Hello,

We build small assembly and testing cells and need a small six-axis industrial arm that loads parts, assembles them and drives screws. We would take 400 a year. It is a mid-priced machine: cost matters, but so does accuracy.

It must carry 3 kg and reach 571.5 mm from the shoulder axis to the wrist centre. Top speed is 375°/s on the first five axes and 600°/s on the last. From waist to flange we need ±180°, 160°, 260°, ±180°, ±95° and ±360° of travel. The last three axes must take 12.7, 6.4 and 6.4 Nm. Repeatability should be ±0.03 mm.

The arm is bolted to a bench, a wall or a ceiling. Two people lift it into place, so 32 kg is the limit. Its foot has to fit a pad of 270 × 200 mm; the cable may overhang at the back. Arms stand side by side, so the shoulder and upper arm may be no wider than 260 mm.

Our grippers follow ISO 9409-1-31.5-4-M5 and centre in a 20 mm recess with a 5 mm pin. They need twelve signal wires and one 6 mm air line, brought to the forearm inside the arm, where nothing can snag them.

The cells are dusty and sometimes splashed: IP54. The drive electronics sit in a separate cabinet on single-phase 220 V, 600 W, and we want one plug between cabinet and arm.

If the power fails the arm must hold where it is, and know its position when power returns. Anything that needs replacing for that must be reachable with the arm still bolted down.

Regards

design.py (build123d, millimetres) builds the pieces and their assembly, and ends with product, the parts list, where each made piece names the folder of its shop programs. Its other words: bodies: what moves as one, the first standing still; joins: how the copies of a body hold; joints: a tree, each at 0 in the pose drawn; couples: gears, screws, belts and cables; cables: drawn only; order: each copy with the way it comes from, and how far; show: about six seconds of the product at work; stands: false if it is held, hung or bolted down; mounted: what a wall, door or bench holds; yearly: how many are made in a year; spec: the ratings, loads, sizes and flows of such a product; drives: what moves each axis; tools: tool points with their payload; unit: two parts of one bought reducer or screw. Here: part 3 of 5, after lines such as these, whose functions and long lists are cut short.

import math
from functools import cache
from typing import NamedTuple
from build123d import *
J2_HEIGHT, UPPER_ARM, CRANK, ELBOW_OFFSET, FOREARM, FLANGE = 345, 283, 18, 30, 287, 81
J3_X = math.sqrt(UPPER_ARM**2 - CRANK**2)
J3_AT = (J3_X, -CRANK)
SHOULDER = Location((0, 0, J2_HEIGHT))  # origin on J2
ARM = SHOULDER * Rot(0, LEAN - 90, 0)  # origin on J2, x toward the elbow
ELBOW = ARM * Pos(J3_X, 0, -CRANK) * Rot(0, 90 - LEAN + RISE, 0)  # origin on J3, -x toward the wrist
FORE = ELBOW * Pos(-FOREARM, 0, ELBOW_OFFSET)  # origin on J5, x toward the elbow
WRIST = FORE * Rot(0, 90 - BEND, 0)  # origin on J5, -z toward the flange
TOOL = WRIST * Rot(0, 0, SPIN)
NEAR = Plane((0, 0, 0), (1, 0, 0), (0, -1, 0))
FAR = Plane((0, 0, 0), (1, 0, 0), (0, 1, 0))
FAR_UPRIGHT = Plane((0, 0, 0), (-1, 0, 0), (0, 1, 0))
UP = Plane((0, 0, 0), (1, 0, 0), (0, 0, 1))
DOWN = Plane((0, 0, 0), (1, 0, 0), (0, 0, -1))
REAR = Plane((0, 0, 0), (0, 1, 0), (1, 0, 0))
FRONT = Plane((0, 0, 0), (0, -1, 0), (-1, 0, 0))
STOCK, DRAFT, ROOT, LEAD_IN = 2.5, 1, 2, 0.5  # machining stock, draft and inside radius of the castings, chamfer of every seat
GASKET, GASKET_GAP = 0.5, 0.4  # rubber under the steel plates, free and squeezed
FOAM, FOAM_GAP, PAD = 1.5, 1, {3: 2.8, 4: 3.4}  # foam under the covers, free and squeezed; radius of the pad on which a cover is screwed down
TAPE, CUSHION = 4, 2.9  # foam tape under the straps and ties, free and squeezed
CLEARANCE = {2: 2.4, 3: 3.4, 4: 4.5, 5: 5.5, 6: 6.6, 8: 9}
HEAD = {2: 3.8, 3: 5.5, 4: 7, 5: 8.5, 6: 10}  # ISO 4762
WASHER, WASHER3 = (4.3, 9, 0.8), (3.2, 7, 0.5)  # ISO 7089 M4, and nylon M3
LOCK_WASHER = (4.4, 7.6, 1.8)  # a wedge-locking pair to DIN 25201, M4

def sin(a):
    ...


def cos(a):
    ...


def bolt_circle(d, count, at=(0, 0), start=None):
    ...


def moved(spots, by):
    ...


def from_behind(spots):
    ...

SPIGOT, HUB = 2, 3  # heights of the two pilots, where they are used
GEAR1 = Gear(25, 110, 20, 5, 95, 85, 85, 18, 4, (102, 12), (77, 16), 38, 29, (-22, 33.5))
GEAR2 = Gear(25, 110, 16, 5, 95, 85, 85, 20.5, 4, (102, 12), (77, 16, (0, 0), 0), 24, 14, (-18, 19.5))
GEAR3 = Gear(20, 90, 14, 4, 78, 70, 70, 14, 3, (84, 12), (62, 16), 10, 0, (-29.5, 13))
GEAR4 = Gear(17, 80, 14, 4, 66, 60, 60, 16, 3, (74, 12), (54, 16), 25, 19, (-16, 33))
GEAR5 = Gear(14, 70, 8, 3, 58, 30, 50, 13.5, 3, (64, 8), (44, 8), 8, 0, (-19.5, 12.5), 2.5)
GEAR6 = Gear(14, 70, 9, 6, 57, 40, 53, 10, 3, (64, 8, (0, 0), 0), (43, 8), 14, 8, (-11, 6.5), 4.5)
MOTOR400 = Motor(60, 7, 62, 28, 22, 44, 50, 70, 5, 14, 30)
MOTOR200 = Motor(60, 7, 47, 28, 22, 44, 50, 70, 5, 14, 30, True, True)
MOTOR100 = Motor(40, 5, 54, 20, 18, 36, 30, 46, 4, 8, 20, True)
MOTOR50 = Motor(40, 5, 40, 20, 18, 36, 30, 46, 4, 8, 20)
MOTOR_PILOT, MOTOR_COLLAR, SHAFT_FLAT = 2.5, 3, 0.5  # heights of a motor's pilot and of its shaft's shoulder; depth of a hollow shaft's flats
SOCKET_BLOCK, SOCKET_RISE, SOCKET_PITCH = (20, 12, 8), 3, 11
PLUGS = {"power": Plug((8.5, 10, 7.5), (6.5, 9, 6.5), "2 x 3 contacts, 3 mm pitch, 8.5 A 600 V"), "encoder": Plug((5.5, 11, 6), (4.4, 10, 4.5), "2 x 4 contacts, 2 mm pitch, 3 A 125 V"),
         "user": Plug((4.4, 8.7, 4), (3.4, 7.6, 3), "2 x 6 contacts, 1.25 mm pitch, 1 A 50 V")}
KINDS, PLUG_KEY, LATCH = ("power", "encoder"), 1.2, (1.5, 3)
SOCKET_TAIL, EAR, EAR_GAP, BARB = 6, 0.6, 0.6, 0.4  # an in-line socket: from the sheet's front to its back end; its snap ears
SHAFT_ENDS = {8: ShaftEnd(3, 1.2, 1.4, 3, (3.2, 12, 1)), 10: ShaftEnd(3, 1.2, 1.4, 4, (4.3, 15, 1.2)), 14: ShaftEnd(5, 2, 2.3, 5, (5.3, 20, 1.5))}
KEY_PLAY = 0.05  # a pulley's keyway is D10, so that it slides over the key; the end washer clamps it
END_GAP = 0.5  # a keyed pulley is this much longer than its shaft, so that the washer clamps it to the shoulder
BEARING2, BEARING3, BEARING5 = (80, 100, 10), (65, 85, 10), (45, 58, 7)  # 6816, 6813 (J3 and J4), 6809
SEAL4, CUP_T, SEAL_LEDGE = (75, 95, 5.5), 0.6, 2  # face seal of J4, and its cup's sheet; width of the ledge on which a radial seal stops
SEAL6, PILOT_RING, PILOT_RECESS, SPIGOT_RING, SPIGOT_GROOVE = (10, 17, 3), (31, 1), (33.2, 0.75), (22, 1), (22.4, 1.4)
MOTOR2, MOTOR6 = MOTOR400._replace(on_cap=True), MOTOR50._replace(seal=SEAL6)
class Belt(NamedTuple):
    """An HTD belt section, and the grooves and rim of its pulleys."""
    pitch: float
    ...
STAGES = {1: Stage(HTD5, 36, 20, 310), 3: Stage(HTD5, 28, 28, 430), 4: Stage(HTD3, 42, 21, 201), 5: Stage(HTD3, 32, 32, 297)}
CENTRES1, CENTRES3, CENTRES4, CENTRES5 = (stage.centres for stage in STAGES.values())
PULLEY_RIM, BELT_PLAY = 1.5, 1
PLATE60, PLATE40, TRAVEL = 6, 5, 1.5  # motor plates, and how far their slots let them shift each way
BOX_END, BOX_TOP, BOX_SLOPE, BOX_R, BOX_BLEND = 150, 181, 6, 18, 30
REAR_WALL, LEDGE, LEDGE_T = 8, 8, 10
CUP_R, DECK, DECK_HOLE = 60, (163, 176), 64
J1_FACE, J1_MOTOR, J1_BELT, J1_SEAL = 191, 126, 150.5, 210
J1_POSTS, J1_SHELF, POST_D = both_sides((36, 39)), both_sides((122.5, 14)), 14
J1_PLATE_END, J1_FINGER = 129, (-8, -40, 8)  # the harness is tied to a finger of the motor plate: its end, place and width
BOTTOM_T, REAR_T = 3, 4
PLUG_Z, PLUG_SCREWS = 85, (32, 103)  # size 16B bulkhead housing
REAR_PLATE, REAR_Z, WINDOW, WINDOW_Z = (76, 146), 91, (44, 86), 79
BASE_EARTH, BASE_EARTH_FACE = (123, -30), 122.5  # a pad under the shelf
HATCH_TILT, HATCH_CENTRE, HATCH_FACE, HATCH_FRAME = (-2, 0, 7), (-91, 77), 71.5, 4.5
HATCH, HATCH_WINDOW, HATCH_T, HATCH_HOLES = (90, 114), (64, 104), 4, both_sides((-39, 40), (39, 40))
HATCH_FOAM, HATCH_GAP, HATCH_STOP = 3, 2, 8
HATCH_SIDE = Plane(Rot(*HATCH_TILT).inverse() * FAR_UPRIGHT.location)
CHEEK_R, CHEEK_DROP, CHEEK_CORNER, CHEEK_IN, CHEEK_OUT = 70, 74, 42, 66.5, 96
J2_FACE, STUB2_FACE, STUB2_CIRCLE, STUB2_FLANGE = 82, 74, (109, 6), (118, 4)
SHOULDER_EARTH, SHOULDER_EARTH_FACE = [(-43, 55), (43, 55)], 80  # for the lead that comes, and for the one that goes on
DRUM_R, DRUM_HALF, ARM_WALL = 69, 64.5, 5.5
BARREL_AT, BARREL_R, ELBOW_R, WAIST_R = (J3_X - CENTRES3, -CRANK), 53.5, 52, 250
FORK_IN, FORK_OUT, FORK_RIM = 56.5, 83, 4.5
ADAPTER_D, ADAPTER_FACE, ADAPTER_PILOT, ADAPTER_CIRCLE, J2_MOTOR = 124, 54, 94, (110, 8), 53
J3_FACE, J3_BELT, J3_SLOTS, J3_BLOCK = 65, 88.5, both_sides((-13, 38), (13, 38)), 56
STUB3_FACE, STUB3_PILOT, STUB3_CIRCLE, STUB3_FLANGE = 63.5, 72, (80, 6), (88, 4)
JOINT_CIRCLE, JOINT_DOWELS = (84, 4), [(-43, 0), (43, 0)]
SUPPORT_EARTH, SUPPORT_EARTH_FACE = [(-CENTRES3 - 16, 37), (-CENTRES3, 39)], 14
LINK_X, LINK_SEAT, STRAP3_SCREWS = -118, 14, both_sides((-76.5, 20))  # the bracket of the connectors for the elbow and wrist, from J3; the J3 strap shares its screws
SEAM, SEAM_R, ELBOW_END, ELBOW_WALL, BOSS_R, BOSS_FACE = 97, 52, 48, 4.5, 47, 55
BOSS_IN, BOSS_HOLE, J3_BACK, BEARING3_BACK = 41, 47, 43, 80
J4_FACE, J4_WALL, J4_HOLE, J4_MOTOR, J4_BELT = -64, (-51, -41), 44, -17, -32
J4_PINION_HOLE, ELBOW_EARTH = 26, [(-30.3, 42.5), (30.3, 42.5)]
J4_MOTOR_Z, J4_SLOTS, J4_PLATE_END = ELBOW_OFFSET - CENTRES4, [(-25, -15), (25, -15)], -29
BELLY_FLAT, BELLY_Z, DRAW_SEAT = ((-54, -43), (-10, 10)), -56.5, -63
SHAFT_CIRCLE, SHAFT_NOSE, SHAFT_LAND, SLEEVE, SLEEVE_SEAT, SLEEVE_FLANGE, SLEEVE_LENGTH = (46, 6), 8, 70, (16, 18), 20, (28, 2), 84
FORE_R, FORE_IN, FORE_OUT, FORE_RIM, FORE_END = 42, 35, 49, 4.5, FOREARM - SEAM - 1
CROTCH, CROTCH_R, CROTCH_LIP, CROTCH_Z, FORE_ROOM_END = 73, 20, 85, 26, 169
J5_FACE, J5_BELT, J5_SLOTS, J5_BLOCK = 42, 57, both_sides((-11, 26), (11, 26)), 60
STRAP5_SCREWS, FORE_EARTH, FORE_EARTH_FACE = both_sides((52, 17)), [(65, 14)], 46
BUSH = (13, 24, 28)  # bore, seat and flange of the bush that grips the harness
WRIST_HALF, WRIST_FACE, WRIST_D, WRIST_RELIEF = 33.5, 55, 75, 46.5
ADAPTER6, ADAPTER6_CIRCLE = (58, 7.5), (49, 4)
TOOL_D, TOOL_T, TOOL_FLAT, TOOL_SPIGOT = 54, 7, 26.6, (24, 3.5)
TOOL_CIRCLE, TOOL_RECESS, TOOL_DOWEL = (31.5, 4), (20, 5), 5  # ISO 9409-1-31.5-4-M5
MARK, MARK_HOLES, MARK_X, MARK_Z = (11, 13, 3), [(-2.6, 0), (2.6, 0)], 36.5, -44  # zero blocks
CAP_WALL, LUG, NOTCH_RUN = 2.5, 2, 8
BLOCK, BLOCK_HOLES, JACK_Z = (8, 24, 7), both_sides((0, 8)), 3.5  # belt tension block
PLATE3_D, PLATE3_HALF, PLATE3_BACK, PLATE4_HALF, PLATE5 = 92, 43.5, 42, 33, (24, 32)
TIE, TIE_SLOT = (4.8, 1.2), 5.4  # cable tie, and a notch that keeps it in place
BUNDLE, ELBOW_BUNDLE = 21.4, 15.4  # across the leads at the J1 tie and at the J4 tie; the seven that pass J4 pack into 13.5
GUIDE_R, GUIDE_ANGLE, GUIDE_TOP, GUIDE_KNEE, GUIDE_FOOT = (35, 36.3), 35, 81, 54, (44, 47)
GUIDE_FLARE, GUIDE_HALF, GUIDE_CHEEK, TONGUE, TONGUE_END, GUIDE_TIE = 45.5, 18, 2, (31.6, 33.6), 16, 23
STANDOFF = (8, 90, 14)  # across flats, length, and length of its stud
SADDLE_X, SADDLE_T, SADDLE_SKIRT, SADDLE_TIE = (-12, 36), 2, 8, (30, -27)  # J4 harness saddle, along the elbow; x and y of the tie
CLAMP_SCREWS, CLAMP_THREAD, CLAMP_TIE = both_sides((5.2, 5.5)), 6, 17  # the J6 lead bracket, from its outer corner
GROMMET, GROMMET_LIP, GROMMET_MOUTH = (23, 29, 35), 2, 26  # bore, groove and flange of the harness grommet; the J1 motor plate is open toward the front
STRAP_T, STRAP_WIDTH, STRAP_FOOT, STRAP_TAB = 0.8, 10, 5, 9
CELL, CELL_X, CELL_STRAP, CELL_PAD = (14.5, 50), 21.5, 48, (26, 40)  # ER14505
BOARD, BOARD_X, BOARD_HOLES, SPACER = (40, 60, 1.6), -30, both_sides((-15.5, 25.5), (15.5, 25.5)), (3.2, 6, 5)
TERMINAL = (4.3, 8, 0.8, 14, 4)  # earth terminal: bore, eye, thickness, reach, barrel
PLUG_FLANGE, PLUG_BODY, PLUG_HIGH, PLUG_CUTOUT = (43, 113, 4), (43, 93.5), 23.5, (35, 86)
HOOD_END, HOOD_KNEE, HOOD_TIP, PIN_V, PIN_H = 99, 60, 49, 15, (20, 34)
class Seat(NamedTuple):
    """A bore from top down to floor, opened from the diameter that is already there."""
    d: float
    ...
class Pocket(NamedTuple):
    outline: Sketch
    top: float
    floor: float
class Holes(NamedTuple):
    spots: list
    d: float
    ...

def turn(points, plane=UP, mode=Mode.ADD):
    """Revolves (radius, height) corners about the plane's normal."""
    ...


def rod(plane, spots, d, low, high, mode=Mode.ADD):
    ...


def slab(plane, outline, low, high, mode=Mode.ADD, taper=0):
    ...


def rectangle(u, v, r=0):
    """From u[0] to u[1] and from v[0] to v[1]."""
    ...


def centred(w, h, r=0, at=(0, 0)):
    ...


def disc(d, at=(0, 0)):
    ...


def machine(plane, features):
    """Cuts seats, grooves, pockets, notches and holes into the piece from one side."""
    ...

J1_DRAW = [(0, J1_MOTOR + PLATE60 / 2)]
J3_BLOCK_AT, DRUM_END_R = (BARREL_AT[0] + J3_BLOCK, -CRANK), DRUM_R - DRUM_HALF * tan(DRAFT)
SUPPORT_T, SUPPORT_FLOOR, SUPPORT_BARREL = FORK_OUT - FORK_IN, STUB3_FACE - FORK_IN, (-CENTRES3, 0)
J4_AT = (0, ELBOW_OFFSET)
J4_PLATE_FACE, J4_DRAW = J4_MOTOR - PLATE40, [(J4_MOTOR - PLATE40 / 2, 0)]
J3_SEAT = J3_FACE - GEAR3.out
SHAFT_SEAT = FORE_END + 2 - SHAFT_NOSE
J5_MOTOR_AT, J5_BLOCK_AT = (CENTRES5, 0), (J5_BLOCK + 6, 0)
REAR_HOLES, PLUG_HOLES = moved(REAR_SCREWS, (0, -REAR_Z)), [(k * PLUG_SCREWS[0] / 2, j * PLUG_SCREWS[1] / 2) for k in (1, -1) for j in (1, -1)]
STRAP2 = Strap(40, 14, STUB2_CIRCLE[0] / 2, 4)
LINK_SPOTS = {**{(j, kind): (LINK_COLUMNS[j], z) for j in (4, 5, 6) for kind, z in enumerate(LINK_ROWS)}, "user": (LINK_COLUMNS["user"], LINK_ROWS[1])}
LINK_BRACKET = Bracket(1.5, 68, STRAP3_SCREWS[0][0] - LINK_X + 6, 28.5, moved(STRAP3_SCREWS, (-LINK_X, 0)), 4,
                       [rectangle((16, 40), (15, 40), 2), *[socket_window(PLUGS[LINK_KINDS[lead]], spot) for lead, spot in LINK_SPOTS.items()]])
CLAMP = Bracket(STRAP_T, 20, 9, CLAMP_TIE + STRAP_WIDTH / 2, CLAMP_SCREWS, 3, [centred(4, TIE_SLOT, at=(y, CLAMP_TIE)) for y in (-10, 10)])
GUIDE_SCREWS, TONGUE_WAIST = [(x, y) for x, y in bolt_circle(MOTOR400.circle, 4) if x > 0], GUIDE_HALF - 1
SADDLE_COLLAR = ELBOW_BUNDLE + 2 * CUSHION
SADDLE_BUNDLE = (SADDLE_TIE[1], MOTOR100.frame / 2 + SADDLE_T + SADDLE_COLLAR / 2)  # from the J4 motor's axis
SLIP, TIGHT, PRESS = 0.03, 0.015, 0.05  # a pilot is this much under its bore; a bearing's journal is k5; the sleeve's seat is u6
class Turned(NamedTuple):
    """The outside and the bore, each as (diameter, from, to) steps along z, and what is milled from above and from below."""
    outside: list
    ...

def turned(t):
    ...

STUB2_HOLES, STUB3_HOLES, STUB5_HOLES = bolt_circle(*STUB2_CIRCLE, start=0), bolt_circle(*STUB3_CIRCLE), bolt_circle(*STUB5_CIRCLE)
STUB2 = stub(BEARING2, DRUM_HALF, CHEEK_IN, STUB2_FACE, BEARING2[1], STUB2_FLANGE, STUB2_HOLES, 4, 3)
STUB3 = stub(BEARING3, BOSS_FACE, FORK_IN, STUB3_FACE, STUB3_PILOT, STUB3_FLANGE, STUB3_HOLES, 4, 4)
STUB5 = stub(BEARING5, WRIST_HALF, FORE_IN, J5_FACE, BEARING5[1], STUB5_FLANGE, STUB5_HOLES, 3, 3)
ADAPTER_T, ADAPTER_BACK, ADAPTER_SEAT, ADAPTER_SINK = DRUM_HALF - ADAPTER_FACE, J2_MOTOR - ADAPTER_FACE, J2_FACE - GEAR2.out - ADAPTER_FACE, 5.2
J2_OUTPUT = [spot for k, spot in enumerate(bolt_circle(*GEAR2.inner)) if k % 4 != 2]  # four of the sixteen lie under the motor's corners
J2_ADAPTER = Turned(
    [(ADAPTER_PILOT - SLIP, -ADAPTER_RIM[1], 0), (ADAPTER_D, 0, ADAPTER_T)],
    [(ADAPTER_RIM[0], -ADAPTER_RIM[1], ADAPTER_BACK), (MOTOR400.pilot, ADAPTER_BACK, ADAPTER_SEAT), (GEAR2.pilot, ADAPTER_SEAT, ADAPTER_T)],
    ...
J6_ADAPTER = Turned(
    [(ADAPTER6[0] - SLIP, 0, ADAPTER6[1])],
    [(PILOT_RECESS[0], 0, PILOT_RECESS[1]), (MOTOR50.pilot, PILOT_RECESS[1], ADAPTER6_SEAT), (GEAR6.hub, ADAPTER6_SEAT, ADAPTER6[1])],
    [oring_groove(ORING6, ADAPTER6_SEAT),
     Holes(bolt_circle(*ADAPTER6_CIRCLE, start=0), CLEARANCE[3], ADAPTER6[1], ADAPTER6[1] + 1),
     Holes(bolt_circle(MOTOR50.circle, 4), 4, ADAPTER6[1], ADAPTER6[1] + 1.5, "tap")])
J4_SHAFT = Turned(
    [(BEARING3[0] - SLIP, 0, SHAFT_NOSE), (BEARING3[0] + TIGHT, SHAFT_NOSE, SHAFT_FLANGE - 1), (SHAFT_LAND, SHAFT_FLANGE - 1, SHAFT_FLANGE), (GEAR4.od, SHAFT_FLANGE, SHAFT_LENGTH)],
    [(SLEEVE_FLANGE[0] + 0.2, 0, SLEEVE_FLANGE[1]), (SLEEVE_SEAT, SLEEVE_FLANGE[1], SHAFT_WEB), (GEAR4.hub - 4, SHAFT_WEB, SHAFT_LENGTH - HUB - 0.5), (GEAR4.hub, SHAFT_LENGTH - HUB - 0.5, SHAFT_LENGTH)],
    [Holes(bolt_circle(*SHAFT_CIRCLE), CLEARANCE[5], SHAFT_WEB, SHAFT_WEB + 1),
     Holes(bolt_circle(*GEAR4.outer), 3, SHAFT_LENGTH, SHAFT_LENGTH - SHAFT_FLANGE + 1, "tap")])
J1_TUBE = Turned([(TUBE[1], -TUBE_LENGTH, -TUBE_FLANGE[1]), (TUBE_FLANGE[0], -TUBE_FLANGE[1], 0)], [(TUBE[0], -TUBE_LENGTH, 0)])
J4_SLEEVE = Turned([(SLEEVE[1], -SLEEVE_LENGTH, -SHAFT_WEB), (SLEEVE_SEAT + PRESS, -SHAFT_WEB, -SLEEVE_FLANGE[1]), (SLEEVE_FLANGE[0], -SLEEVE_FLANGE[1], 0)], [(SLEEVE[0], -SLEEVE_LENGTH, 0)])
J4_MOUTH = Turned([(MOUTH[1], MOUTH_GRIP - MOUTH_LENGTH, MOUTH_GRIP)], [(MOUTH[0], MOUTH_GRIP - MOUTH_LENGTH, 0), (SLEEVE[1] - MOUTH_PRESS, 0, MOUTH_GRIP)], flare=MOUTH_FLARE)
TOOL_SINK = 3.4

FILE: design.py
TOOL_FLANGE = Turned(
    [(TOOL_SPIGOT[0] - SLIP, -TOOL_SPIGOT[1], 0), (TOOL_D, 0, TOOL_T)],
    [(0, -TOOL_SPIGOT[1], TOOL_T)],
    [Pocket(rectangle((TOOL_FLAT, TOOL_FLAT + 9), (-12, 12)), TOOL_T, -0.5),
     Seat(TOOL_RECESS[0], TOOL_T, TOOL_T - TOOL_RECESS[1], 0, fit=True),
     Holes(bolt_circle(*GEAR6.inner), 6, TOOL_T, TOOL_SINK, "flat"),
     Holes(bolt_circle(*GEAR6.inner), CLEARANCE[3], TOOL_T - TOOL_SINK, 5),
     Holes(bolt_circle(*TOOL_CIRCLE), 5, TOOL_T, TOOL_T + 1.6, "tap"),
     Holes([(-TOOL_CIRCLE[0] / 2, 0)], TOOL_DOWEL, TOOL_T, TOOL_T + 1, "ream")],
    [Holes([(0, 0)], 16, TOOL_SPIGOT[1], 2.5, "flat")],
    (SPIGOT_GROOVE[0], -SPIGOT_GROOVE[1], 0))
TOOL_MARK = [Holes(moved(MARK_HOLES, (0, TOOL_T / 2)), 2, TOOL_FLAT, 4, "tap")]


@cache
def make_j2_stub():
    return turned(STUB2)


@cache
def make_j3_stub():
    return turned(STUB3)


@cache
def make_j5_stub():
    return turned(STUB5)


@cache
def make_j2_adapter():
    return turned(J2_ADAPTER)


@cache
def make_j6_adapter():
    return turned(J6_ADAPTER)


@cache
def make_j4_shaft():
    return turned(J4_SHAFT)


@cache
def make_cable_tube():
    return turned(J1_TUBE)


@cache
def make_cable_sleeve():
    return turned(J4_SLEEVE)


@cache
def make_sleeve_mouth():
    return turned(J4_MOUTH)


@cache
def make_tool_flange():
    with BuildPart() as flange:
        add(turned(TOOL_FLANGE))
        machine(REAR, TOOL_MARK)
    return flange.part

class Pulley(NamedTuple):
    """A pulley about the middle of its teeth, from low to high, with one rim on the +z side. It is keyed, or on a hollow shaft has a ledge and two set screws in its hub."""
    belt: Belt
    teeth: int
    bore: float
    low: float
    high: float
    hub: float
    ledge: tuple = ()  # its bore, and where the shaft's end meets it

    @property
    def d(self):
        return round(self.teeth * self.belt.pitch / math.pi - 2 * self.belt.line, 2)

    @property
    def half(self):
        return (self.belt.wide + BELT_PLAY) / 2

    @property
    def blank(self):
        rim = self.half + PULLEY_RIM
        steps = [(self.hub, self.low, -self.half), (self.d, -self.half, self.half), (round(self.d + 2 * self.belt.rim), self.half, rim), (self.hub, rim, self.high)]
        bore = [(self.ledge[0], self.low, self.ledge[1]), (self.bore, self.ledge[1], self.high)] if self.ledge else [(self.bore, self.low, self.high)]
        return Turned([step for step in steps if step[2] > step[1]], bore)

    @property
    def keyway(self):
        """Its width, and how far it reaches from the axis."""
        end = SHAFT_ENDS[self.bore]
        return end.key + KEY_PLAY, self.bore / 2 + end.keyway

    @property
    def grub_z(self):
        return (self.half + PULLEY_RIM + self.high) / 2

    @property
    def grub_holes(self):
        return [Holes([(0, self.grub_z)], 4, self.hub / 2, (self.hub - self.bore) / 2 + 1.5, "tap")]


# From the face of each motor and of each reducer to the middle of its belt
PINION_Z = {1: J1_BELT - J1_MOTOR, 3: J3_BELT - J3_FACE, 4: J4_MOTOR - J4_BELT, 5: J5_BELT - J5_FACE}
PULLEY_Z = {1: J1_FACE - J1_BELT, 3: J3_FACE - J3_BELT, 4: J4_BELT - J4_FACE, 5: J5_FACE - J5_BELT}
GRUB, GRUB_SIDES = 6, [REAR, Plane((0, 0, 0), (-1, 0, 0), (0, 1, 0))]


def gear_collar(g):
    """The shoulder of a solid input shaft."""
    return -g.ring - g.rise - 0.5


def motor_pulley(j, m, hub):
    return Pulley(STAGES[j].belt, STAGES[j].motor, m.shaft, PINION_Z[j] - m.reach - END_GAP, PINION_Z[j] - MOTOR_COLLAR, hub)


def keyed_pulley(j, g, hub):
    return Pulley(STAGES[j].belt, STAGES[j].gear, g.shaft, PULLEY_Z[j] - gear_collar(g), PULLEY_Z[j] - g.ends[0] + END_GAP, hub)


def hub_pulley(j, g, hub, high):
    belt = STAGES[j].belt
    return Pulley(belt, STAGES[j].gear, g.shaft, -(belt.wide + BELT_PLAY) / 2, high, hub, (g.bore + 1, PULLEY_Z[j] - g.ends[1]))


PULLEY1, PINION1 = hub_pulley(1, GEAR1, 50, 20), motor_pulley(1, MOTOR400, 24)
PULLEY3, PINION3 = keyed_pulley(3, GEAR3, 20), motor_pulley(3, MOTOR200, 24)
PULLEY4, PINION4 = hub_pulley(4, GEAR4, 37, 13), motor_pulley(4, MOTOR100, 14)
PULLEY5, PINION5 = keyed_pulley(5, GEAR5, 15), motor_pulley(5, MOTOR50, 15)


def toothed(p):
    b = p.belt
    with BuildSketch() as teeth:
        Circle(p.d / 2)
        with PolarLocations(p.d / 2 - b.deep + b.groove / 2 + 1, p.teeth):
            SlotCenterToCenter(2, b.groove, mode=Mode.SUBTRACT)
        fillet([v for v in teeth.vertices() if math.hypot(v.X, v.Y) > p.d / 2 - 0.01 and abs(v.Y) > 0.01], b.tip)
    with BuildPart() as pulley:
        add(turned(p.blank))
        slab(UP, disc(p.d + 1) - teeth.sketch, -p.half, p.half, Mode.SUBTRACT)
        if p.ledge:
            for side in GRUB_SIDES:
                machine(side, p.grub_holes)
        else:
            slab(UP, rectangle((0, p.keyway[1]), (-p.keyway[0] / 2, p.keyway[0] / 2)), p.low, p.high, Mode.SUBTRACT)
    return pulley.part


@cache
def make_j1_gear_pulley():
    return toothed(PULLEY1)


@cache
def make_j1_motor_pulley():
    return toothed(PINION1)


@cache
def make_j3_gear_pulley():
    return toothed(PULLEY3)


@cache
def make_j3_motor_pulley():
    return toothed(PINION3)


@cache
def make_j4_gear_pulley():
    return toothed(PULLEY4)


@cache
def make_j4_motor_pulley():
    return toothed(PINION4)


@cache
def make_j5_pulley():
    return toothed(PULLEY5)


@cache
def make_j5_motor_pulley():
    return toothed(PINION5)


# ---------------------------------------------------------------- bought parts, drawn simply
def socket(d, top, deep):
    with BuildSketch(UP.offset(top - deep)) as key:
        RegularPolygon(d / 2, 6, major_radius=False)
    extrude(key.sketch, deep, mode=Mode.SUBTRACT)


@cache
def cap_screw(d, length):
    r, head = d / 2, HEAD[d] / 2
    with BuildPart() as screw:
        turn([(0, -length), (r - 0.12 * d, -length), (r, 0.12 * d - length), (r, 0), (head, 0), (head, 0.9 * d), (head - 0.1 * d, d), (0, d)])
        socket({2: 1.5, 3: 2.5, 4: 3, 5: 4, 6: 5}[d], d, 0.55 * d)
    return screw.part


@cache
def button_screw(d, length):
    r, head, high = d / 2, 0.95 * d, 0.55 * d
    with BuildPart() as screw:
        turn([(0, -length), (r - 0.12 * d, -length), (r, 0.12 * d - length), (r, 0), (head, 0), (head, 0.15 * high), (0.91 * head, 0.4 * high), (0.4 * head, high), (0, high)])
        socket({3: 2, 4: 2.5, 5: 3}[d], high, d / 3)
    return screw.part


@cache
def hex_screw(d, length):
    with BuildPart() as screw:
        with BuildSketch():
            RegularPolygon(HEAD[d] / 2, 6, major_radius=False)
        extrude(amount=2)
        turn([(0, -length), (0.38 * d, -length), (d / 2, 0.12 * d - length), (d / 2, 0), (0, 0)])
    return screw.part


@cache
def standoff():
    flats, long, stud = STANDOFF
    with BuildPart() as post:
        with BuildSketch():
            RegularPolygon(flats / 2, 6, major_radius=False)
        extrude(amount=long)
        turn([(0, -stud), (1.9, -stud), (2.5, 0.6 - stud), (2.5, 0), (0, 0)])
        rod(UP, [(0, 0)], 5, long - stud, long, Mode.SUBTRACT)
    return post.part


@cache
def set_screw(length):
    with BuildPart() as screw:
        turn([(0, -length), (1.5, -length), (2, 0.5 - length), (2, 0), (0, 0)])
        socket(2, 0, 1.9)
    return screw.part


@cache
def ring(bore, d, high):
    with BuildPart() as part:
        turn([(bore / 2, 0), (d / 2, 0), (d / 2, high), (bore / 2, high)])
    return part.part


@cache
def thin_nut():
    with BuildPart() as nut:
        with BuildSketch():
            RegularPolygon(2.75, 6, major_radius=False)
            Circle(1.5, mode=Mode.SUBTRACT)
        extrude(amount=1.5)
    return nut.part


@cache
def dowel(d, length):
    with BuildPart() as pin:
        turn([(0, 0), (d / 2 - 0.5, 0), (d / 2, 0.5), (d / 2, length - 0.5), (d / 2 - 0.5, length), (0, length)])
    return pin.part


@cache
def oring(size):
    with BuildPart() as part:
        Torus((size[0] + size[1]) / 2, size[1] / 2)
    return part.part


def raceway(size, play=0):
    """The inner ring's outside, with the groove in which the balls run."""
    bore, d, wide = size
    r, deep = (bore + 0.32 * (d - bore)) / 2 + play, (d - bore) / 20
    return [(r, 0.3 * wide + play), (r - deep, 0.4 * wide + play), (r - deep, 0.6 * wide - play), (r, 0.7 * wide - play)]


@cache
def bearing_inner(size):
    groove = raceway(size)
    with BuildPart() as part:
        turn([(size[0] / 2, 0), (groove[0][0], 0), *groove, (groove[0][0], size[2]), (size[0] / 2, size[2])])
    return part.part


@cache
def bearing_outer(size):
    """With its balls and seals."""
    bore, d, wide = size
    balls = raceway(size, 0.02)[::-1]
    lip, race = balls[0][0], (bore + 0.68 * (d - bore)) / 2
    with BuildPart() as part:
        turn([(lip, 0.4), (race, 0.4), (race, 0), (d / 2 - 0.3, 0), (d / 2, 0.3), (d / 2, wide - 0.3), (d / 2 - 0.3, wide), (race, wide), (race, wide - 0.4), (lip, wide - 0.4), *balls])
    return part.part


@cache
def lip_seal(size):
    r, out, wide = size[0] / 2, size[1] / 2, size[2]
    with BuildPart() as seal:
        turn([(r + 1, 0), (out, 0), (out, wide), (out - 1, wide), (out - 1, 1), (r + 1.8, 1), (r + 1.2, 0.8 * wide), (r - 0.15, 0.65 * wide), (r - 0.15, 0.55 * wide)])
    return seal.part


@cache
def face_seal_cup(size):
    """It is pressed on the turning part, 0.1 tight, and carries the lip."""
    r, out, wide = size[0] / 2 - PRESS, size[1] / 2, size[2]
    with BuildPart() as cup:
        turn([(r, 0.4), (r + 0.4, 0), (out, 0), (out, wide - 1), (out - CUP_T, wide - 1), (out - CUP_T, CUP_T), (r + CUP_T, CUP_T), (r + CUP_T, 3.5), (r, 3.5)])
    return cup.part


@cache
def face_seal(size):
    r, out, wide = size[0] / 2 - PRESS + CUP_T, size[1] / 2, size[2]
    with BuildPart() as lip:
        turn([(r, CUP_T), (r + 3, CUP_T), (r + 3, 2), (out - 1.2, wide - 0.3), (out - 1.4, wide + 0.4), (out - 2.6, wide + 0.4), (r + 1.6, 3.2), (r, 3.2)])
    return lip.part


def shaft_flats(d, low, high):
    for side in (UP, UP.rotated((0, 0, 90))):
        slab(side, rectangle((d / 2 - SHAFT_FLAT, d), (-d, d)), low, high, Mode.SUBTRACT)


def keyed_end(side, d, collar, tip):
    """A shaft from its shoulder to its chamfered and tapped end. The key comes fitted, toward +y."""
    end, r = SHAFT_ENDS[d], d / 2 - 0.005
    turn([(0, collar - MOTOR_COLLAR), (r + 1, collar - MOTOR_COLLAR), (r + 1, collar), (r, collar), (r, tip - LEAD_IN), (r - LEAD_IN, tip), (0, tip)], side)
    with BuildSketch(FAR.offset(r - 1)) as key:
        with Locations((0, -side.z_dir.Z * (collar + tip) / 2)):
            SlotOverall(2 * round(0.38 * (tip - collar)), end.key - 0.02, rotation=90)
    extrude(key.sketch, 1 + end.rise)
    rod(side, [(0, 0)], end.screw, tip - 2.5 * end.screw, tip, Mode.SUBTRACT)


def flex_r(g):
    return g.size * 1.27


def gear_taps(g):
    return [Holes(bolt_circle(*g.inner), g.screw, g.out, 2.5 * g.screw if g.size > 14 else 7, "flat")]


@cache
def gear_outer(g):
    """The crossed roller bearing's outer ring, with the flexspline."""
    hole, flex, inner, deck, back = g.shaft / 2 + (0.1 if g.bore else 1.1), flex_r(g), g.pilot / 2 + 0.1, g.deck - g.ring, -g.ring
    with BuildPart() as outer:
        turn([(hole, back - g.rise), (g.hub / 2 - 0.5, back - g.rise), (g.hub / 2 - 0.01, back - g.rise + 0.5), (g.hub / 2 - 0.01, back), (g.od / 2, back), (g.od / 2, -LEAD_IN), (g.od / 2 - LEAD_IN, 0),
              (g.spigot / 2 - 0.01, 0), (g.spigot / 2 - 0.01, SPIGOT - 0.5), (g.spigot / 2 - 0.5, SPIGOT), (inner, SPIGOT), (inner, 0), (inner + 1, 0), (inner + 1, deck + 0.9), (inner, deck + 0.9), (inner, deck),
              (flex, deck), (flex, g.out - 4), (flex - 0.6, g.out - 4), (flex - 0.6, deck), (hole, deck)])
        rod(UP, bolt_circle(*g.outer), CLEARANCE[g.screw], back, 0, Mode.SUBTRACT)
        if g is GEAR6:
            rod(UP, bolt_circle(*ADAPTER6_CIRCLE, start=0), 3, back, deck, Mode.SUBTRACT)
    return outer.part


@cache
def gear_inner(g):
    """The bearing's inner ring, with the circular spline."""
    r, flex, deck = g.pilot / 2 - 0.01, flex_r(g) + 0.1, g.deck - g.ring
    hole = TOOL_SPIGOT[0] / 2 if g is GEAR6 else g.shaft / 2 + 0.1
    with BuildPart() as inner:
        turn([(flex, deck + 0.1), (r, deck + 0.1), (r, deck + 1), (r + 1, deck + 1), (r + 1, -0.1), (r, -0.1), (r, g.out - 0.5), (r - 0.5, g.out), (hole + 0.3, g.out), (hole, g.out - 0.3), (hole, g.out - 3), (flex, g.out - 3)])
        machine(UP, gear_taps(g))
    return inner.part


J2_TIP, J6_TIP, END_WEB = J2_FACE - J2_MOTOR - MOTOR400.reach, MOTOR50.reach - ADAPTER6[1] - GEAR6.ring, 2


@cache
def gear_input(g):
    """The wave generator on its shaft: with a keyed bore for a motor, hollow with two flats, or solid with a key."""
    with BuildPart() as shaft:
        rod(UP, [(0, 0)], g.shaft, g.ends[0] if g.bore else gear_collar(g), g.ends[1])
        rod(UP, [(0, 0)], 2 * flex_r(g) - 1.4, g.out - 4 - g.size / 3, g.out - 4)
        if g in (GEAR2, GEAR6):
            side, tip, mouth = (UP, J2_TIP, g.ends[1]) if g is GEAR2 else (DOWN, -J6_TIP, -g.ends[0])
            end, r = SHAFT_ENDS[g.bore], g.bore / 2 + 0.01
            turn([(0, tip), (r, tip), (r, mouth - 1), (r + 1, mouth), (0, mouth)], side, Mode.SUBTRACT)
            slab(side, rectangle((0, r + end.keyway), (-end.key / 2, end.key / 2)), tip, mouth, Mode.SUBTRACT)
            rod(side, [(0, 0)], CLEARANCE[end.screw], -40, tip, Mode.SUBTRACT)
            rod(side, [(0, 0)], HEAD[end.screw] + 1.5, -40, tip - END_WEB, Mode.SUBTRACT)
        elif g.bore:
            chamfer(shaft.edges().filter_by(GeomType.CIRCLE).sort_by(Axis.Z)[-1], LEAD_IN)
            rod(UP, [(0, 0)], g.bore, *g.ends, Mode.SUBTRACT)
            shaft_flats(g.shaft, g.ends[1] - 14, g.ends[1])
        else:
            keyed_end(DOWN, g.shaft, -gear_collar(g), -g.ends[0])
    return shaft.part


def motor_section(m):
    with BuildSketch() as section:
        Rectangle(m.frame, m.frame)
        with PolarLocations(m.circle / 2 + 3, 4, 45):
            SlotCenterToCenter(6, HEAD[m.screw] + 1, mode=Mode.SUBTRACT)
    return section.sketch


def socket_block(m):
    """The face of the block that holds a motor's two sockets."""
    across, along = (m.cap / 2, m.stator + m.brake) if m.on_cap else (m.frame / 2, m.stator)
    if m.rear:
        return DOWN.location * Pos(across + (SOCKET_RISE if m.on_cap else SOCKET_BLOCK[1] / 2), 0, along + (m.encoder if m.on_cap else SOCKET_BLOCK[2])) * Rot(0, 0, 90)
    return REAR.location * Pos(0, -along - SOCKET_BLOCK[1] / 2, across + SOCKET_RISE)


def motor_sockets(m):
    """The faces of the socket for power and brake, and of that for the encoder; their latches face outward."""
    return [socket_block(m) * Rot(0, 0, spin) * Pos(SOCKET_PITCH / 2, 0) for spin in (0, 180)]


def plug_nose(plug):
    with BuildSketch() as nose:
        Rectangle(*plug.nose[:2])
        chamfer(nose.vertices().group_by(Axis.X)[0].sort_by(Axis.Y)[0], PLUG_KEY)
    return nose.sketch


def add_sockets(m):
    slab(Plane(socket_block(m)), centred(*SOCKET_BLOCK[:2], 1), -SOCKET_BLOCK[2], 0)
    for face, kind in zip(motor_sockets(m), KINDS):
        slab(Plane(face), plug_nose(PLUGS[kind]), -PLUGS[kind].nose[2], 0, Mode.SUBTRACT)


def clamp_seat(m):
    """The outer corner of the lead bracket, behind the sockets."""
    return socket_block(m) * Pos(0, -SOCKET_BLOCK[1] / 2 - 0.1, -SOCKET_RISE) * Rot(0, 0, -90)


@cache
def lead_plug(kind):
    p = PLUGS[kind]
    with BuildPart() as plug:
        slab(UP, centred(*p.body[:2], 1), 0, p.body[2])
        slab(UP, rectangle((0, p.body[0] / 2 + LATCH[0]), (-LATCH[1] / 2, LATCH[1] / 2)), 0, p.body[2] - 1)
        slab(UP, plug_nose(p), -p.nose[2], 0)
    return plug.part


@cache
def panel_socket(kind):
    """It is pushed face first through the sheet, until its two ears snap."""
    p = PLUGS[kind]
    thick, wall, front = p.body[0], p.body[1] / 2, p.proud
    ear, flange = wall + EAR_GAP + EAR, -front - LINK_BRACKET.t
    with BuildPart() as part:
        slab(UP, centred(*p.body[:2]), -front - SOCKET_TAIL, 0)
        slab(UP, centred(thick + 2, 2 * (ear + BARB)), flange - 1.5, flange)
        for k in (1, -1):
            with BuildSketch(REAR):
                Polygon(*[(k * y, z) for y, z in ((wall, 0), (ear, 0), (ear, -front / 2), (ear + BARB, -front), (ear, -front), (ear, flange + 0.3), (ear - EAR, flange + 0.3), (ear - EAR, -1), (wall, -1))][::-k], align=None)
            extrude(amount=2, both=True)
        slab(UP, plug_nose(p), -p.nose[2], 0, Mode.SUBTRACT)
    return part.part


@cache
def motor_stator(m):
    with BuildPart() as stator:
        with BuildSketch():
            Rectangle(m.frame, m.frame)
            Circle(m.circle / 2 + m.screw, mode=Mode.INTERSECT)
        extrude(amount=-m.flange)
        slab(UP, motor_section(m), -m.stator, -m.flange)
        rod(UP, [(0, 0)], m.pilot - 0.02, 0, MOTOR_PILOT)
        rod(UP, bolt_circle(m.circle, 4), CLEARANCE[m.screw], -m.flange, 0, Mode.SUBTRACT)
        rod(UP, [(0, 0)], m.shaft + 0.1, -m.stator, 0, Mode.SUBTRACT)
        rod(UP, [(0, 0)], m.shaft + 2.1, -0.1, MOTOR_PILOT, Mode.SUBTRACT)
        rod(UP, [(0, 0)], m.frame / 2 + 0.6, 6 - m.stator, -m.flange - 3, Mode.SUBTRACT)
        if m.seal:
            rod(UP, [(0, 0)], m.seal[1], MOTOR_PILOT - m.seal[2], MOTOR_PILOT, Mode.SUBTRACT)
    return stator.part


@cache
def motor_rotor(m):
    with BuildPart() as rotor:
        rod(UP, [(0, 0)], m.shaft - 0.01, -m.stator - m.brake - 6, 0)
        rod(UP, [(0, 0)], m.frame / 2, 6.2 - m.stator, -m.flange - 3.2)
        keyed_end(UP, m.shaft, MOTOR_COLLAR, m.reach)
    return rotor.part


@cache
def motor_brake(m):
    with BuildPart() as brake:
        slab(UP, motor_section(m), -m.stator - m.brake, -m.stator)
        rod(UP, [(0, 0)], m.shaft + 0.1, -m.stator - m.brake, -m.stator, Mode.SUBTRACT)
        if not m.on_cap:
            add_sockets(m)
        if m is MOTOR6:
            rod(Plane(clamp_seat(m)), CLAMP_SCREWS, 3, -CLAMP_THREAD, 0, Mode.SUBTRACT)
    return brake.part


@cache
def motor_encoder(m):
    top, r = -m.stator - m.brake, m.cap / 2
    with BuildPart() as encoder:
        turn([(m.shaft / 2 + 0.5, top), (r, top), (r, top - m.encoder + 3), (r - 3, top - m.encoder), (0, top - m.encoder), (0, top - 7), (m.shaft / 2 + 0.5, top - 7)])
        if m.on_cap:
            add_sockets(m)
    return encoder.part


def round_two(big, small, centres):
    """The outline round two circles, from the origin along +x."""
    a = math.degrees(math.acos((big - small) / centres))
    one, two = (big * cos(a), big * sin(a)), (centres + small * cos(a), small * sin(a))
    with BuildSketch() as outline:
        with BuildLine():
            for k in (1, -1):
                Line((one[0], k * one[1]), (two[0], k * two[1]))
            ThreePointArc(one, (-big, 0), (one[0], -one[1]))
            ThreePointArc(two, (centres + small, 0), (two[0], -two[1]))
        make_face()
    return outline.sketch


@cache
def belt(j):
    """From the reducer toward the motor; its teeth are left out."""
    (big, small), b, centres = [p.d / 2 for p in PULLEYS[j]], STAGES[j].belt, STAGES[j].centres
    with BuildPart() as band:
        slab(UP, round_two(big + b.back, small + b.back, centres), -b.wide / 2, b.wide / 2)
        slab(UP, round_two(big + 0.01, small + 0.01, centres), -b.wide / 2, b.wide / 2, Mode.SUBTRACT)
    return band.part


@cache
def cell():
    with BuildPart() as part:
        rod(UP, [(0, 0)], CELL[0], -CELL[1] / 2, CELL[1] / 2)
        fillet(part.edges().filter_by(GeomType.CIRCLE), 1)
    return part.part


@cache
def cell_pad():
    with BuildPart() as pad:
        Box(*CELL_PAD, TAPE, align=(Align.CENTER, Align.CENTER, Align.MIN))
    return pad.part


@cache
def cushion(s, bundle=None):
    """Foam tape round the harness, as the strap squeezes it; a narrow bundle is packed out at the sides."""
    with BuildPart() as wrap:
        with BuildSketch(NEAR):
            with Locations((0, s.high / 2)):
                RectangleRounded(s.wide, s.high, 1)
                RectangleRounded(bundle or s.wide - 2 * CUSHION, s.high - 2 * CUSHION, 1, mode=Mode.SUBTRACT)
        extrude(amount=STRAP_WIDTH / 2, both=True)
    return wrap.part


@cache
def grommet():
    (bore, groove, flange), low, high = [d / 2 for d in GROMMET], -GROMMET_LIP, PLATE60 + GROMMET_LIP
    with BuildPart() as part:
        turn([(bore, low + 1), (bore + 1, low), (flange, low), (flange, 0), (groove, 0), (groove, PLATE60), (flange, PLATE60), (flange, high), (bore + 1, high), (bore, high - 1)])
    return part.part


@cache
def bush():
    (bore, seat, flange), long = [d / 2 for d in BUSH], SHAFT_SEAT - FORE_ROOM_END - 2
    with BuildPart() as part:
        turn([(bore, -1), (bore + 1, -2), (flange, -2), (flange, 0), (seat + 0.2, 0), (seat + 0.2, long - 1), (seat - 1, long), (bore, long)])
    return part.part


def oblong(d, long):
    with BuildSketch() as outline:
        SlotCenterToCenter(long, d) if long else Circle(d / 2)
    return outline.sketch


class Tie(NamedTuple):
    """The outside of a cushion at the origin, round or oblong, and the corners of what carries it, anticlockwise."""
    d: float
    long: float
    corners: tuple
    lead: float = 0  # two leads of this size lie apart, and are wound one by one


@cache
def tie_cushion(t):
    """Foam tape round the harness, as the tie squeezes it."""
    with BuildPart() as wrap:
        with BuildSketch():
            add(oblong(t.d, t.long))
            if t.lead:
                with GridLocations(t.long, 0, 2, 1):
                    Circle(t.lead / 2, mode=Mode.SUBTRACT)
            elif t.long:
                RectangleRounded(t.long + t.d - 2 * CUSHION, t.d - 2 * CUSHION, 2, mode=Mode.SUBTRACT)
            else:
                Circle(t.d / 2 - CUSHION, mode=Mode.SUBTRACT)
        extrude(amount=STRAP_WIDTH / 2, both=True)
    return wrap.part


@cache
def cable_tie(t):
    """Drawn tight round its cushion and the corners."""
    def touch(corner, k):
        end = math.copysign(t.long / 2, corner[0])
        a = math.degrees(math.atan2(corner[1], corner[0] - end) + k * math.acos(t.d / 2 / math.dist(corner, (end, 0))))
        return end + t.d / 2 * cos(a), t.d / 2 * sin(a)
    with BuildSketch() as loop:
        Polygon(touch(t.corners[0], -1), *t.corners, touch(t.corners[-1], 1), align=None)
        add(oblong(t.d, t.long))
    with BuildPart() as tie:
        slab(UP, offset(loop.sketch, TIE[1], mode=Mode.PRIVATE), -TIE[0] / 2, TIE[0] / 2)
        slab(UP, loop.sketch, -TIE[0] / 2, TIE[0] / 2, Mode.SUBTRACT)
    return tie.part


def over_plate(d, wide, t, long=0, lead=0):
    """A tie round a cushion and a flat tongue."""
    return Tie(d, long, tuple((k * wide / 2, d / 2 + t) for k in (1, -1)), lead)


@cache
def ring_terminal():
    bore, eye, t, reach, barrel = TERMINAL
    with BuildPart() as part:
        with BuildSketch():
            Circle(eye / 2)
            add(rectangle((0, reach / 2), (-barrel / 3, barrel / 3)))
            Circle(bore / 2, mode=Mode.SUBTRACT)
        extrude(amount=t)
        rod(REAR, [(0, barrel / 2 + 0.1)], barrel, reach / 2 - 1, reach)
    return part.part


def plug_pins(h):
    rod(REAR, [(-PIN_V, h), (PIN_V, h)], 5, -PLUG_BODY[0] / 2 - 5, PLUG_BODY[0] / 2 + 5)


@cache
def plug_housing():
    with BuildPart() as housing:
        slab(UP, centred(*PLUG_FLANGE[:2], 2), 0, PLUG_FLANGE[2])
        slab(UP, centred(*PLUG_BODY, 2), 0, PLUG_HIGH)
        plug_pins(PIN_H[0])
        slab(UP, centred(PLUG_CUTOUT[0], PLUG_CUTOUT[1], 2), 0, PLUG_HIGH, Mode.SUBTRACT)
        rod(UP, PLUG_HOLES, CLEARANCE[4], 0, PLUG_FLANGE[2], Mode.SUBTRACT)
    return housing.part


@cache
def plug_insert():
    with BuildPart() as insert:
        slab(UP, centred(*PLUG_CUTOUT, 2), PLUG_HIGH - 8, PLUG_HIGH)
        slab(UP, centred(PLUG_CUTOUT[0] - 3, PLUG_CUTOUT[1] - 22, 2), -REAR_T - 2, PLUG_HIGH + 14)
    return insert.part


GLAND_TAIL = 8
GLAND_AT = Location(Plane((0, -(PLUG_BODY[1] + HOOD_TIP) / 4, (HOOD_KNEE + HOOD_END) / 2), (1, 0, 0), (0, HOOD_KNEE - HOOD_END, (PLUG_BODY[1] - HOOD_TIP) / 2)))


@cache
def plug_hood():
    with BuildPart() as hood:
        for wall, mode in ((0, Mode.ADD), (3, Mode.SUBTRACT)):
            half = [(PLUG_BODY[1] / 2 - wall, PLUG_HIGH - wall), (PLUG_BODY[1] / 2 - wall, HOOD_KNEE - wall / 4), (HOOD_TIP / 2 - wall / 2, HOOD_END - wall)]
            with BuildSketch(REAR):
                Polygon(*half, *[(-v, h) for v, h in half[::-1]], align=None)
            extrude(amount=PLUG_BODY[0] / 2 - wall, both=True, mode=mode)
            if not wall:
                plug_pins(PIN_H[1])
        rod(Plane(GLAND_AT), [(0, 0)], 36, -GLAND_TAIL, -1)
        rod(Plane(GLAND_AT), [(0, 0)], 32, -GLAND_TAIL, 1, Mode.SUBTRACT)
    return hood.part


@cache
def plug_lever():
    side, bar, (pivot, pin) = PLUG_BODY[0] / 2 + 0.3, PLUG_SCREWS[1] / 2 + 3.7, PIN_H
    with BuildPart() as lever:
        with BuildSketch(REAR) as cheek:
            Polygon((PIN_V - 4.5, pivot - 4.5), (PIN_V + 6, pivot - 4.5), (PIN_V + 14, pivot + 1.5), (bar + 2, pivot + 1.5), (bar + 2, pivot + 10.5), (PIN_V + 16, pivot + 10.5), (PIN_V + 7, pin + 6.5),
                    (PIN_V - 3, pin + 6.5), (PIN_V - 3, pin + 2.5), (PIN_V + 2.6, pin + 2.5), (PIN_V + 2.6, pivot + 8), (PIN_V - 4.5, pivot + 4.5), align=None)
            fillet([v for v in cheek.vertices() if PIN_V + 5 < v.X < 50], 8)
            fillet([v for v in cheek.vertices() if v.X < PIN_V + 3 and v.Y < pin], 4)
            with Locations((PIN_V, pivot)):
                Circle(2.55, mode=Mode.SUBTRACT)
        extrude(amount=side + 2, both=True)
        fillet([e for e in lever.edges().filter_by(Axis.Z) if e.center().Y > bar], 3)
        slab(UP, rectangle((-side, side), (0, bar)), 0, HOOD_END, Mode.SUBTRACT)
        slab(UP, rectangle((-16, 16), (bar, bar + 12), 3), pivot + 7, pivot + 10)
    return lever.part


@cache
def gland():
    with BuildPart() as part:
        with BuildSketch():
            RegularPolygon(18, 6, major_radius=False)
        extrude(amount=11)
        with BuildSketch(UP.offset(16)):
            RegularPolygon(18, 6, major_radius=False)
        extrude(amount=11)
        with BuildSketch(NEAR):
            with BuildLine():
                Polyline((11, 35), (9, 35), (9, -GLAND_TAIL), (16, -GLAND_TAIL), (16, 0), (17.5, 0), (17.5, 27))
                TangentArc((17.5, 27), (11, 35), tangent=(0, 1))
            make_face()
        revolve(axis=Axis.Z)
        rod(UP, [(0, 0)], 18, -GLAND_TAIL, 35, Mode.SUBTRACT)
    return part.part


FITTING_TAIL, LEAD_ENTRY = 11, 3


@cache
def user_socket():
    with BuildPart() as part:
        turn([(0, -FITTING_TAIL), (6, -FITTING_TAIL), (6, 0), (8.5, 0), (8.5, 3), (7.5, 3), (7.5, 5), (8.5, 5), (8.5, 19), (7.5, 20), (0, 20)])
        rod(UP, [(0, 0)], LEADS["user"], -FITTING_TAIL, LEAD_ENTRY - FITTING_TAIL, Mode.SUBTRACT)
    return part.part


@cache
def air_fitting():
    with BuildPart() as part:
        with BuildSketch():
            RegularPolygon(7, 6, major_radius=False)
        extrude(amount=5)
        turn([(0, -FITTING_TAIL), (6, -FITTING_TAIL), (6, 0), (6.9, 0), (6.9, 13), (5.5, 13), (5.5, 14), (7, 14), (7, 15), (0, 15)])
        rod(UP, [(0, 0)], 4, -FITTING_TAIL, 15, Mode.SUBTRACT)
        rod(UP, [(0, 0)], 6, 5, 15, Mode.SUBTRACT)
        rod(UP, [(0, 0)], 6, -FITTING_TAIL, -1, Mode.SUBTRACT)
    return part.part


# ---------------------------------------------------------------- places
def on(link, side, height, spot=(0, 0), spin=0):
    """A place on one side of a link, with z pointing out."""
    return link * side.location * Pos(*spot, height) * Rot(0, 0, spin)


def row(link, side, height, spots):
    return [on(link, side, height, spot) for spot in spots]


BASE = Location()
TURNED_OVER = Location((0, 0, 0), (1, 1, 0), 180)
SUPPORT = on(ARM, FAR, FORK_IN, (J3_X, CRANK))
GEAR_AT = {1: on(BASE, DOWN, -J1_FACE), 2: on(SHOULDER, FAR, -J2_FACE), 3: on(ARM, FAR, -J3_FACE, (J3_X, CRANK)), 4: on(ELBOW, REAR, J4_FACE, J4_AT),
           5: on(FORE, FAR, -J5_FACE), 6: on(WRIST, DOWN, WRIST_FACE + GEAR6.ring)}
GEARS = {1: GEAR1, 2: GEAR2, 3: GEAR3, 4: GEAR4, 5: GEAR5, 6: GEAR6}
# the inner rings are clocked with the links that they are screwed to
INNER_AT = {**GEAR_AT, 2: on(ARM, FAR, -J2_FACE), 3: on(ELBOW, FAR, -J3_FACE), 5: on(WRIST, FAR, -J5_FACE), 6: on(TOOL, DOWN, WRIST_FACE + GEAR6.ring)}
MOTORS = {1: MOTOR400, 2: MOTOR2, 3: MOTOR200, 4: MOTOR100, 5: MOTOR50, 6: MOTOR6}
PLATE_AT = {1: on(BASE, UP, J1_MOTOR, (CENTRES1, 0)), 3: on(ARM, NEAR, J3_FACE, BARREL_AT), 4: on(ELBOW, FRONT, -J4_MOTOR, (0, J4_MOTOR_Z)), 5: on(FORE, NEAR, J5_FACE, J5_MOTOR_AT)}
MOTOR_AT = {1: PLATE_AT[1] * Rot(0, 0, 180), 2: on(ARM, NEAR, J2_MOTOR, spin=90), 3: PLATE_AT[3], 4: PLATE_AT[4], 5: PLATE_AT[5],
            6: on(WRIST, DOWN, WRIST_FACE - ADAPTER6[1], spin=-90)}
INPUT_AT = {**GEAR_AT, 2: MOTOR_AT[2] * Pos(0, 0, J2_FACE - J2_MOTOR) * TURNED_OVER, 6: on(MOTOR_AT[6], UP, ADAPTER6[1] + GEAR6.ring, spin=90)}
PLUGS_AT = {j: [MOTOR_AT[j] * face for face in motor_sockets(m)] for j, m in MOTORS.items()}
PULLEYS = {1: (PULLEY1, PINION1), 3: (PULLEY3, PINION3), 4: (PULLEY4, PINION4), 5: (PULLEY5, PINION5)}
# The two pulleys of a belt have their rims on opposite sides.
PULLEY_AT = {j: GEAR_AT[j] * Pos(0, 0, z) * TURNED_OVER for j, z in PULLEY_Z.items()}
PINION_AT = {j: MOTOR_AT[j] * Pos(0, 0, z) * TURNED_OVER for j, z in PINION_Z.items()}
# The end washer of each keyed pulley: its place, and the shaft's end
ENDS = {**{f"J{j} motor": (on(PINION_AT[j], DOWN, -p.low), SHAFT_ENDS[p.bore]) for j, (_, p) in PULLEYS.items()},
        **{f"J{j} gear": (on(PULLEY_AT[j], UP, p.high), SHAFT_ENDS[p.bore]) for j, (p, _) in PULLEYS.items() if not p.ledge}}
BLOCK_AT = {3: on(ARM, NEAR, J3_FACE, J3_BLOCK_AT, 180), 5: on(FORE, NEAR, J5_FACE, J5_BLOCK_AT)}
JACK_TIP = {3: J3_BLOCK - PLATE3_D / 2, 5: CENTRES5 - PLATE5[0] - J5_BLOCK_AT[0]}
STUB_AT = {2: on(SHOULDER, FAR, STUB2_FACE), 3: SUPPORT * Pos(0, 0, SUPPORT_FLOOR), 5: on(FORE, FAR, J5_FACE)}
STRAP_AT = {2: on(STUB_AT[2], UP, STUB2_FLANGE[1], (0, STUB2_HOLES[1][1])), 3: on(SUPPORT, UP, LINK_SEAT + LINK_BRACKET.t, (STRAP3_SCREWS[0][0], 0), 90),
            5: on(FORE, FAR, J5_FACE + STOCK, (STRAP5_SCREWS[0][0], 0), 90)}
BEARING_AT = {2: on(ARM, FAR, DRUM_HALF - BEARING2[2]), 3: on(ELBOW, FAR, BOSS_FACE - BEARING3[2]), 4: on(ELBOW, REAR, 1 - SEAM, J4_AT), 5: on(WRIST, FAR, WRIST_HALF - BEARING5[2])}
BEARINGS = {2: BEARING2, 3: BEARING3, 5: BEARING5}
LINK_AT, GUIDE_AT, SADDLE_AT, CLAMP_AT = on(SUPPORT, UP, LINK_SEAT, (LINK_X, 0)), on(ARM, FAR, 0), on(ELBOW, UP, J4_MOTOR_Z), MOTOR_AT[6] * clamp_seat(MOTOR6)
# The latches of the upper row face up, those of the lower row down. The user line's pair lies the other way round, since its plug must pass the forearm's M12 hole.
LINKS_AT = {**{lead: on(LINK_AT, FRONT, PLUGS[KINDS[lead[1]]].proud, (-y, z), 90 - 180 * lead[1]) for lead, (y, z) in LINK_SPOTS.items() if lead != "user"},
            "user": on(LINK_AT, REAR, LINK_BRACKET.t + PLUGS["user"].proud, LINK_SPOTS["user"], 90)}

# The J4 tie runs over the edges of the motor's screw channels, and over the saddle's skirt and corner.
FLANK4, SKIRT4 = MOTOR100.frame / 2, MOTOR100.frame / 2 + SADDLE_T
CHANNEL4 = FLANK4 - (HEAD[MOTOR100.screw] + 1) * cos(45)
J4_CORNERS = [(-FLANK4, -CHANNEL4), (-CHANNEL4, -FLANK4), (CHANNEL4, -FLANK4), (FLANK4, -CHANNEL4), (SKIRT4, FLANK4 - SADDLE_SKIRT),
              *[(SKIRT4 - (SADDLE_T + 1) * u, SKIRT4 - (SADDLE_T + 1) * v) for u, v in ((0, 2 - 2 * cos(45)), (2 - 2 * cos(45), 0))]]
TIES = {1: over_plate(BUNDLE + 2 * CUSHION, J1_FINGER[2], PLATE60), 2: over_plate(STRAP2.high, 2 * TONGUE_WAIST, TONGUE[1] - TONGUE[0], 24),
        4: Tie(SADDLE_COLLAR, 0, tuple(moved(J4_CORNERS, (-SADDLE_BUNDLE[0], -SADDLE_BUNDLE[1])))), 6: over_plate(SOCKET_BLOCK[1] + 0.2, CLAMP.wide - 4, CLAMP.t, SOCKET_PITCH, 4)}
TIE_Z, GUIDE_X = J1_MOTOR - TIES[1].d / 2, TONGUE[1] + TIES[2].d / 2
TIE_AT = {1: on(BASE, REAR, -2, (J1_FINGER[1], TIE_Z)), 2: on(GUIDE_AT, UP, GUIDE_TIE, (GUIDE_X, 0), 90), 4: on(SADDLE_AT, REAR, SADDLE_TIE[0], SADDLE_BUNDLE),
          6: on(CLAMP_AT, UP, CLAMP_TIE, (-TIES[6].d / 2, 0), -90)}
ADAPTER_AT = {2: on(ARM, NEAR, ADAPTER_FACE), 6: on(WRIST, DOWN, WRIST_FACE - ADAPTER6[1])}
SHAFT_AT, TOOL_AT = on(FORE, REAR, SHAFT_SEAT), on(TOOL, DOWN, FLANGE - TOOL_T)
MOUTH_AT = SHAFT_AT * Pos(0, 0, SLEEVE_LENGTH) * TURNED_OVER
MARK_AT = [on(WRIST, FRONT, MARK_X, (0, MARK_Z)), on(TOOL_AT, REAR, TOOL_FLAT, (0, TOOL_T / 2))]
BOTTOM_AT, REAR_AT = on(BASE, UP, LEDGE - GASKET_GAP - BOTTOM_T), on(BASE, REAR, BOX_END + GASKET_GAP, (0, REAR_Z))
PLUG_AT = on(BASE, REAR, BOX_END + GASKET_GAP + REAR_T, (0, PLUG_Z))
HATCH_AT = on(BASE, HATCH_SIDE, HATCH_FACE + HATCH_GAP + HATCH_T, HATCH_CENTRE) * TURNED_OVER
BOARD_AT, CELL_SEAT = on(HATCH_AT, UP, HATCH_T + SPACER[2], (BOARD_X, 0)), on(HATCH_AT, UP, HATCH_T, (CELL_X, 0))
CELLS_AT = [on(CELL_SEAT, FAR, 0, (k * CELL[0] / 2, -CUSHION - CELL[0] / 2)) for k in (-1, 1)]
DRAW_WASHER = on(ELBOW, DOWN, -DRAW_SEAT, J4_DRAW[0])
# Each end of an earth lead has a terminal and a screw of its own: its link, and its place.
EARTH_ON = ["base", "shoulder", "shoulder", "upper arm", "upper arm", "elbow", "elbow", "forearm"]
EARTH_AT = [on(BASE, DOWN, -BASE_EARTH_FACE, BASE_EARTH, -160), *[on(SHOULDER, FAR, SHOULDER_EARTH_FACE, spot, spin) for spot, spin in zip(SHOULDER_EARTH, (-90, 165))],
            *[on(SUPPORT, UP, SUPPORT_EARTH_FACE, spot, spin) for spot, spin in zip(SUPPORT_EARTH, (-70, 0))],
            *[on(ELBOW, REAR, ELBOW_END, spot, spin) for spot, spin in zip(ELBOW_EARTH, (-81, -120))], on(FORE, FAR, FORE_EARTH_FACE, FORE_EARTH[0])]
RIMS = {"shoulder": [on(SHOULDER, NEAR, CHEEK_OUT), on(SHOULDER, FAR_UPRIGHT, CHEEK_OUT)], "arm": [on(ARM, NEAR, FORK_OUT, J3_AT), SUPPORT * Pos(0, 0, SUPPORT_T)],
        "forearm": [on(FORE, NEAR, FORE_OUT), on(FORE, FAR, FORE_OUT)], "elbow": [on(ELBOW, REAR, ELBOW_END)]}
COVER_AT = {name: [rim * Pos(0, 0, FOAM_GAP) for rim in rims] for name, rims in RIMS.items()}
GASKET_AT = {name: [rim * Pos(0, 0, (FOAM_GAP - FOAM) / 2) for rim in rims] for name, rims in RIMS.items()}
WASHERS = {1: row(PLATE_AT[1], DOWN, 0, moved(J1_POSTS + J1_SHELF, (-CENTRES1, 0))), 3: row(PLATE_AT[3], UP, PLATE60, J3_SLOTS), 4: row(PLATE_AT[4], DOWN, 0, from_behind(J4_SLOTS)),
           5: row(PLATE_AT[5], UP, PLATE40, J5_SLOTS)}
STRAP3_WASHERS = row(SUPPORT, UP, LINK_SEAT + LINK_BRACKET.t + STRAP_T, STRAP3_SCREWS)


def ring_screws(j, front):
    g = GEARS[j]
    return row(GEAR_AT[j], *((UP, 0) if front else (DOWN, g.ring)), bolt_circle(*g.outer))


def inner_screws(j, wall):
    return row(INNER_AT[j], UP, GEARS[j].out + wall, J2_OUTPUT if j == 2 else bolt_circle(*GEARS[j].inner))


def motor_screws(j):
    return row(MOTOR_AT[j], DOWN, MOTORS[j].flange, bolt_circle(MOTORS[j].circle, 4))


def stub_screws(j, spots, flange, strapped=()):
    return [on(STUB_AT[j], UP, flange[1] + STRAP_T * (k in strapped), spot) for k, spot in enumerate(spots)]


def cover_screws(name, spots):
    return [place for cover in COVER_AT[name] for place in row(cover, UP, LUG, spots)]


# Thread, length, places. All are ISO 4762 but those under the J5 belt, on the pulleys and on the J2 guide, which have button heads, and the two jack screws, which a spanner turns from the side.
HEADS = {"J5 ring screw": 7380, "J2 guide screw": 7380, **{f"{name} end screw": 7380 for name in ENDS}, "J3 tension screw": 4017, "J5 tension screw": 4017}
SCREWS = {
    "J1 ring screw": (4, 30, ring_screws(1, True)),
    "J1 output screw": (4, 18, inner_screws(1, J1_FACE - GEAR1.out - DECK[0])),
    "J1 motor screw": (5, 12, motor_screws(1)),
    "J1 plate screw": (4, 14, [w * Pos(0, 0, WASHER[2]) for w in WASHERS[1]]),
    "J1 tension screw": (4, 30, row(BASE, REAR, BOX_END, J1_DRAW)),
    "J2 ring screw": (4, 25, ring_screws(2, False)),
    "J2 output screw": (4, 16, inner_screws(2, ADAPTER_SEAT - ADAPTER_BACK)),
    "J2 adapter screw": (5, 14, row(ADAPTER_AT[2], UP, ADAPTER_T - ADAPTER_SINK, bolt_circle(*ADAPTER_CIRCLE))),
    "J2 motor screw": (5, 14, motor_screws(2)[2:]),
    "J2 guide screw": (5, 12, row(GUIDE_AT, UP, GUIDE_FOOT[1], GUIDE_SCREWS)),
    "J2 shaft screw": (5, 12, [MOTOR_AT[2] * Pos(0, 0, MOTOR400.reach + END_WEB)]),
    "J2 stub screw": (4, 10, stub_screws(2, STUB2_HOLES, STUB2_FLANGE, (1, 2))),
    "J3 ring screw": (3, 20, ring_screws(3, False)),
    "J3 output screw": (3, 14, inner_screws(3, J3_SEAT - J3_BACK)),
    "J3 motor screw": (5, 12, motor_screws(3)),
    "J3 plate screw": (4, 14, [w * Pos(0, 0, WASHER[2]) for w in WASHERS[3]]),
    "J3 block screw": (3, 12, row(BLOCK_AT[3], UP, BLOCK[2], BLOCK_HOLES)),
    "J3 tension screw": (3, 20, [on(BLOCK_AT[3], FRONT, 20 - JACK_TIP[3], (0, JACK_Z))]),
    "J3 stub screw": (4, 10, stub_screws(3, STUB3_HOLES, STUB3_FLANGE)),
    "J3 strap screw": (4, 12, [w * Pos(0, 0, LOCK_WASHER[2]) for w in STRAP3_WASHERS]),
    "Support arm screw": (6, 18, row(SUPPORT, UP, SUPPORT_FLOOR, bolt_circle(*JOINT_CIRCLE, SUPPORT_BARREL))),
    "J4 ring screw": (3, 20, ring_screws(4, True)),
    "J4 output screw": (3, 12, inner_screws(4, J4_WALL[1] - J4_FACE - GEAR4.out)),
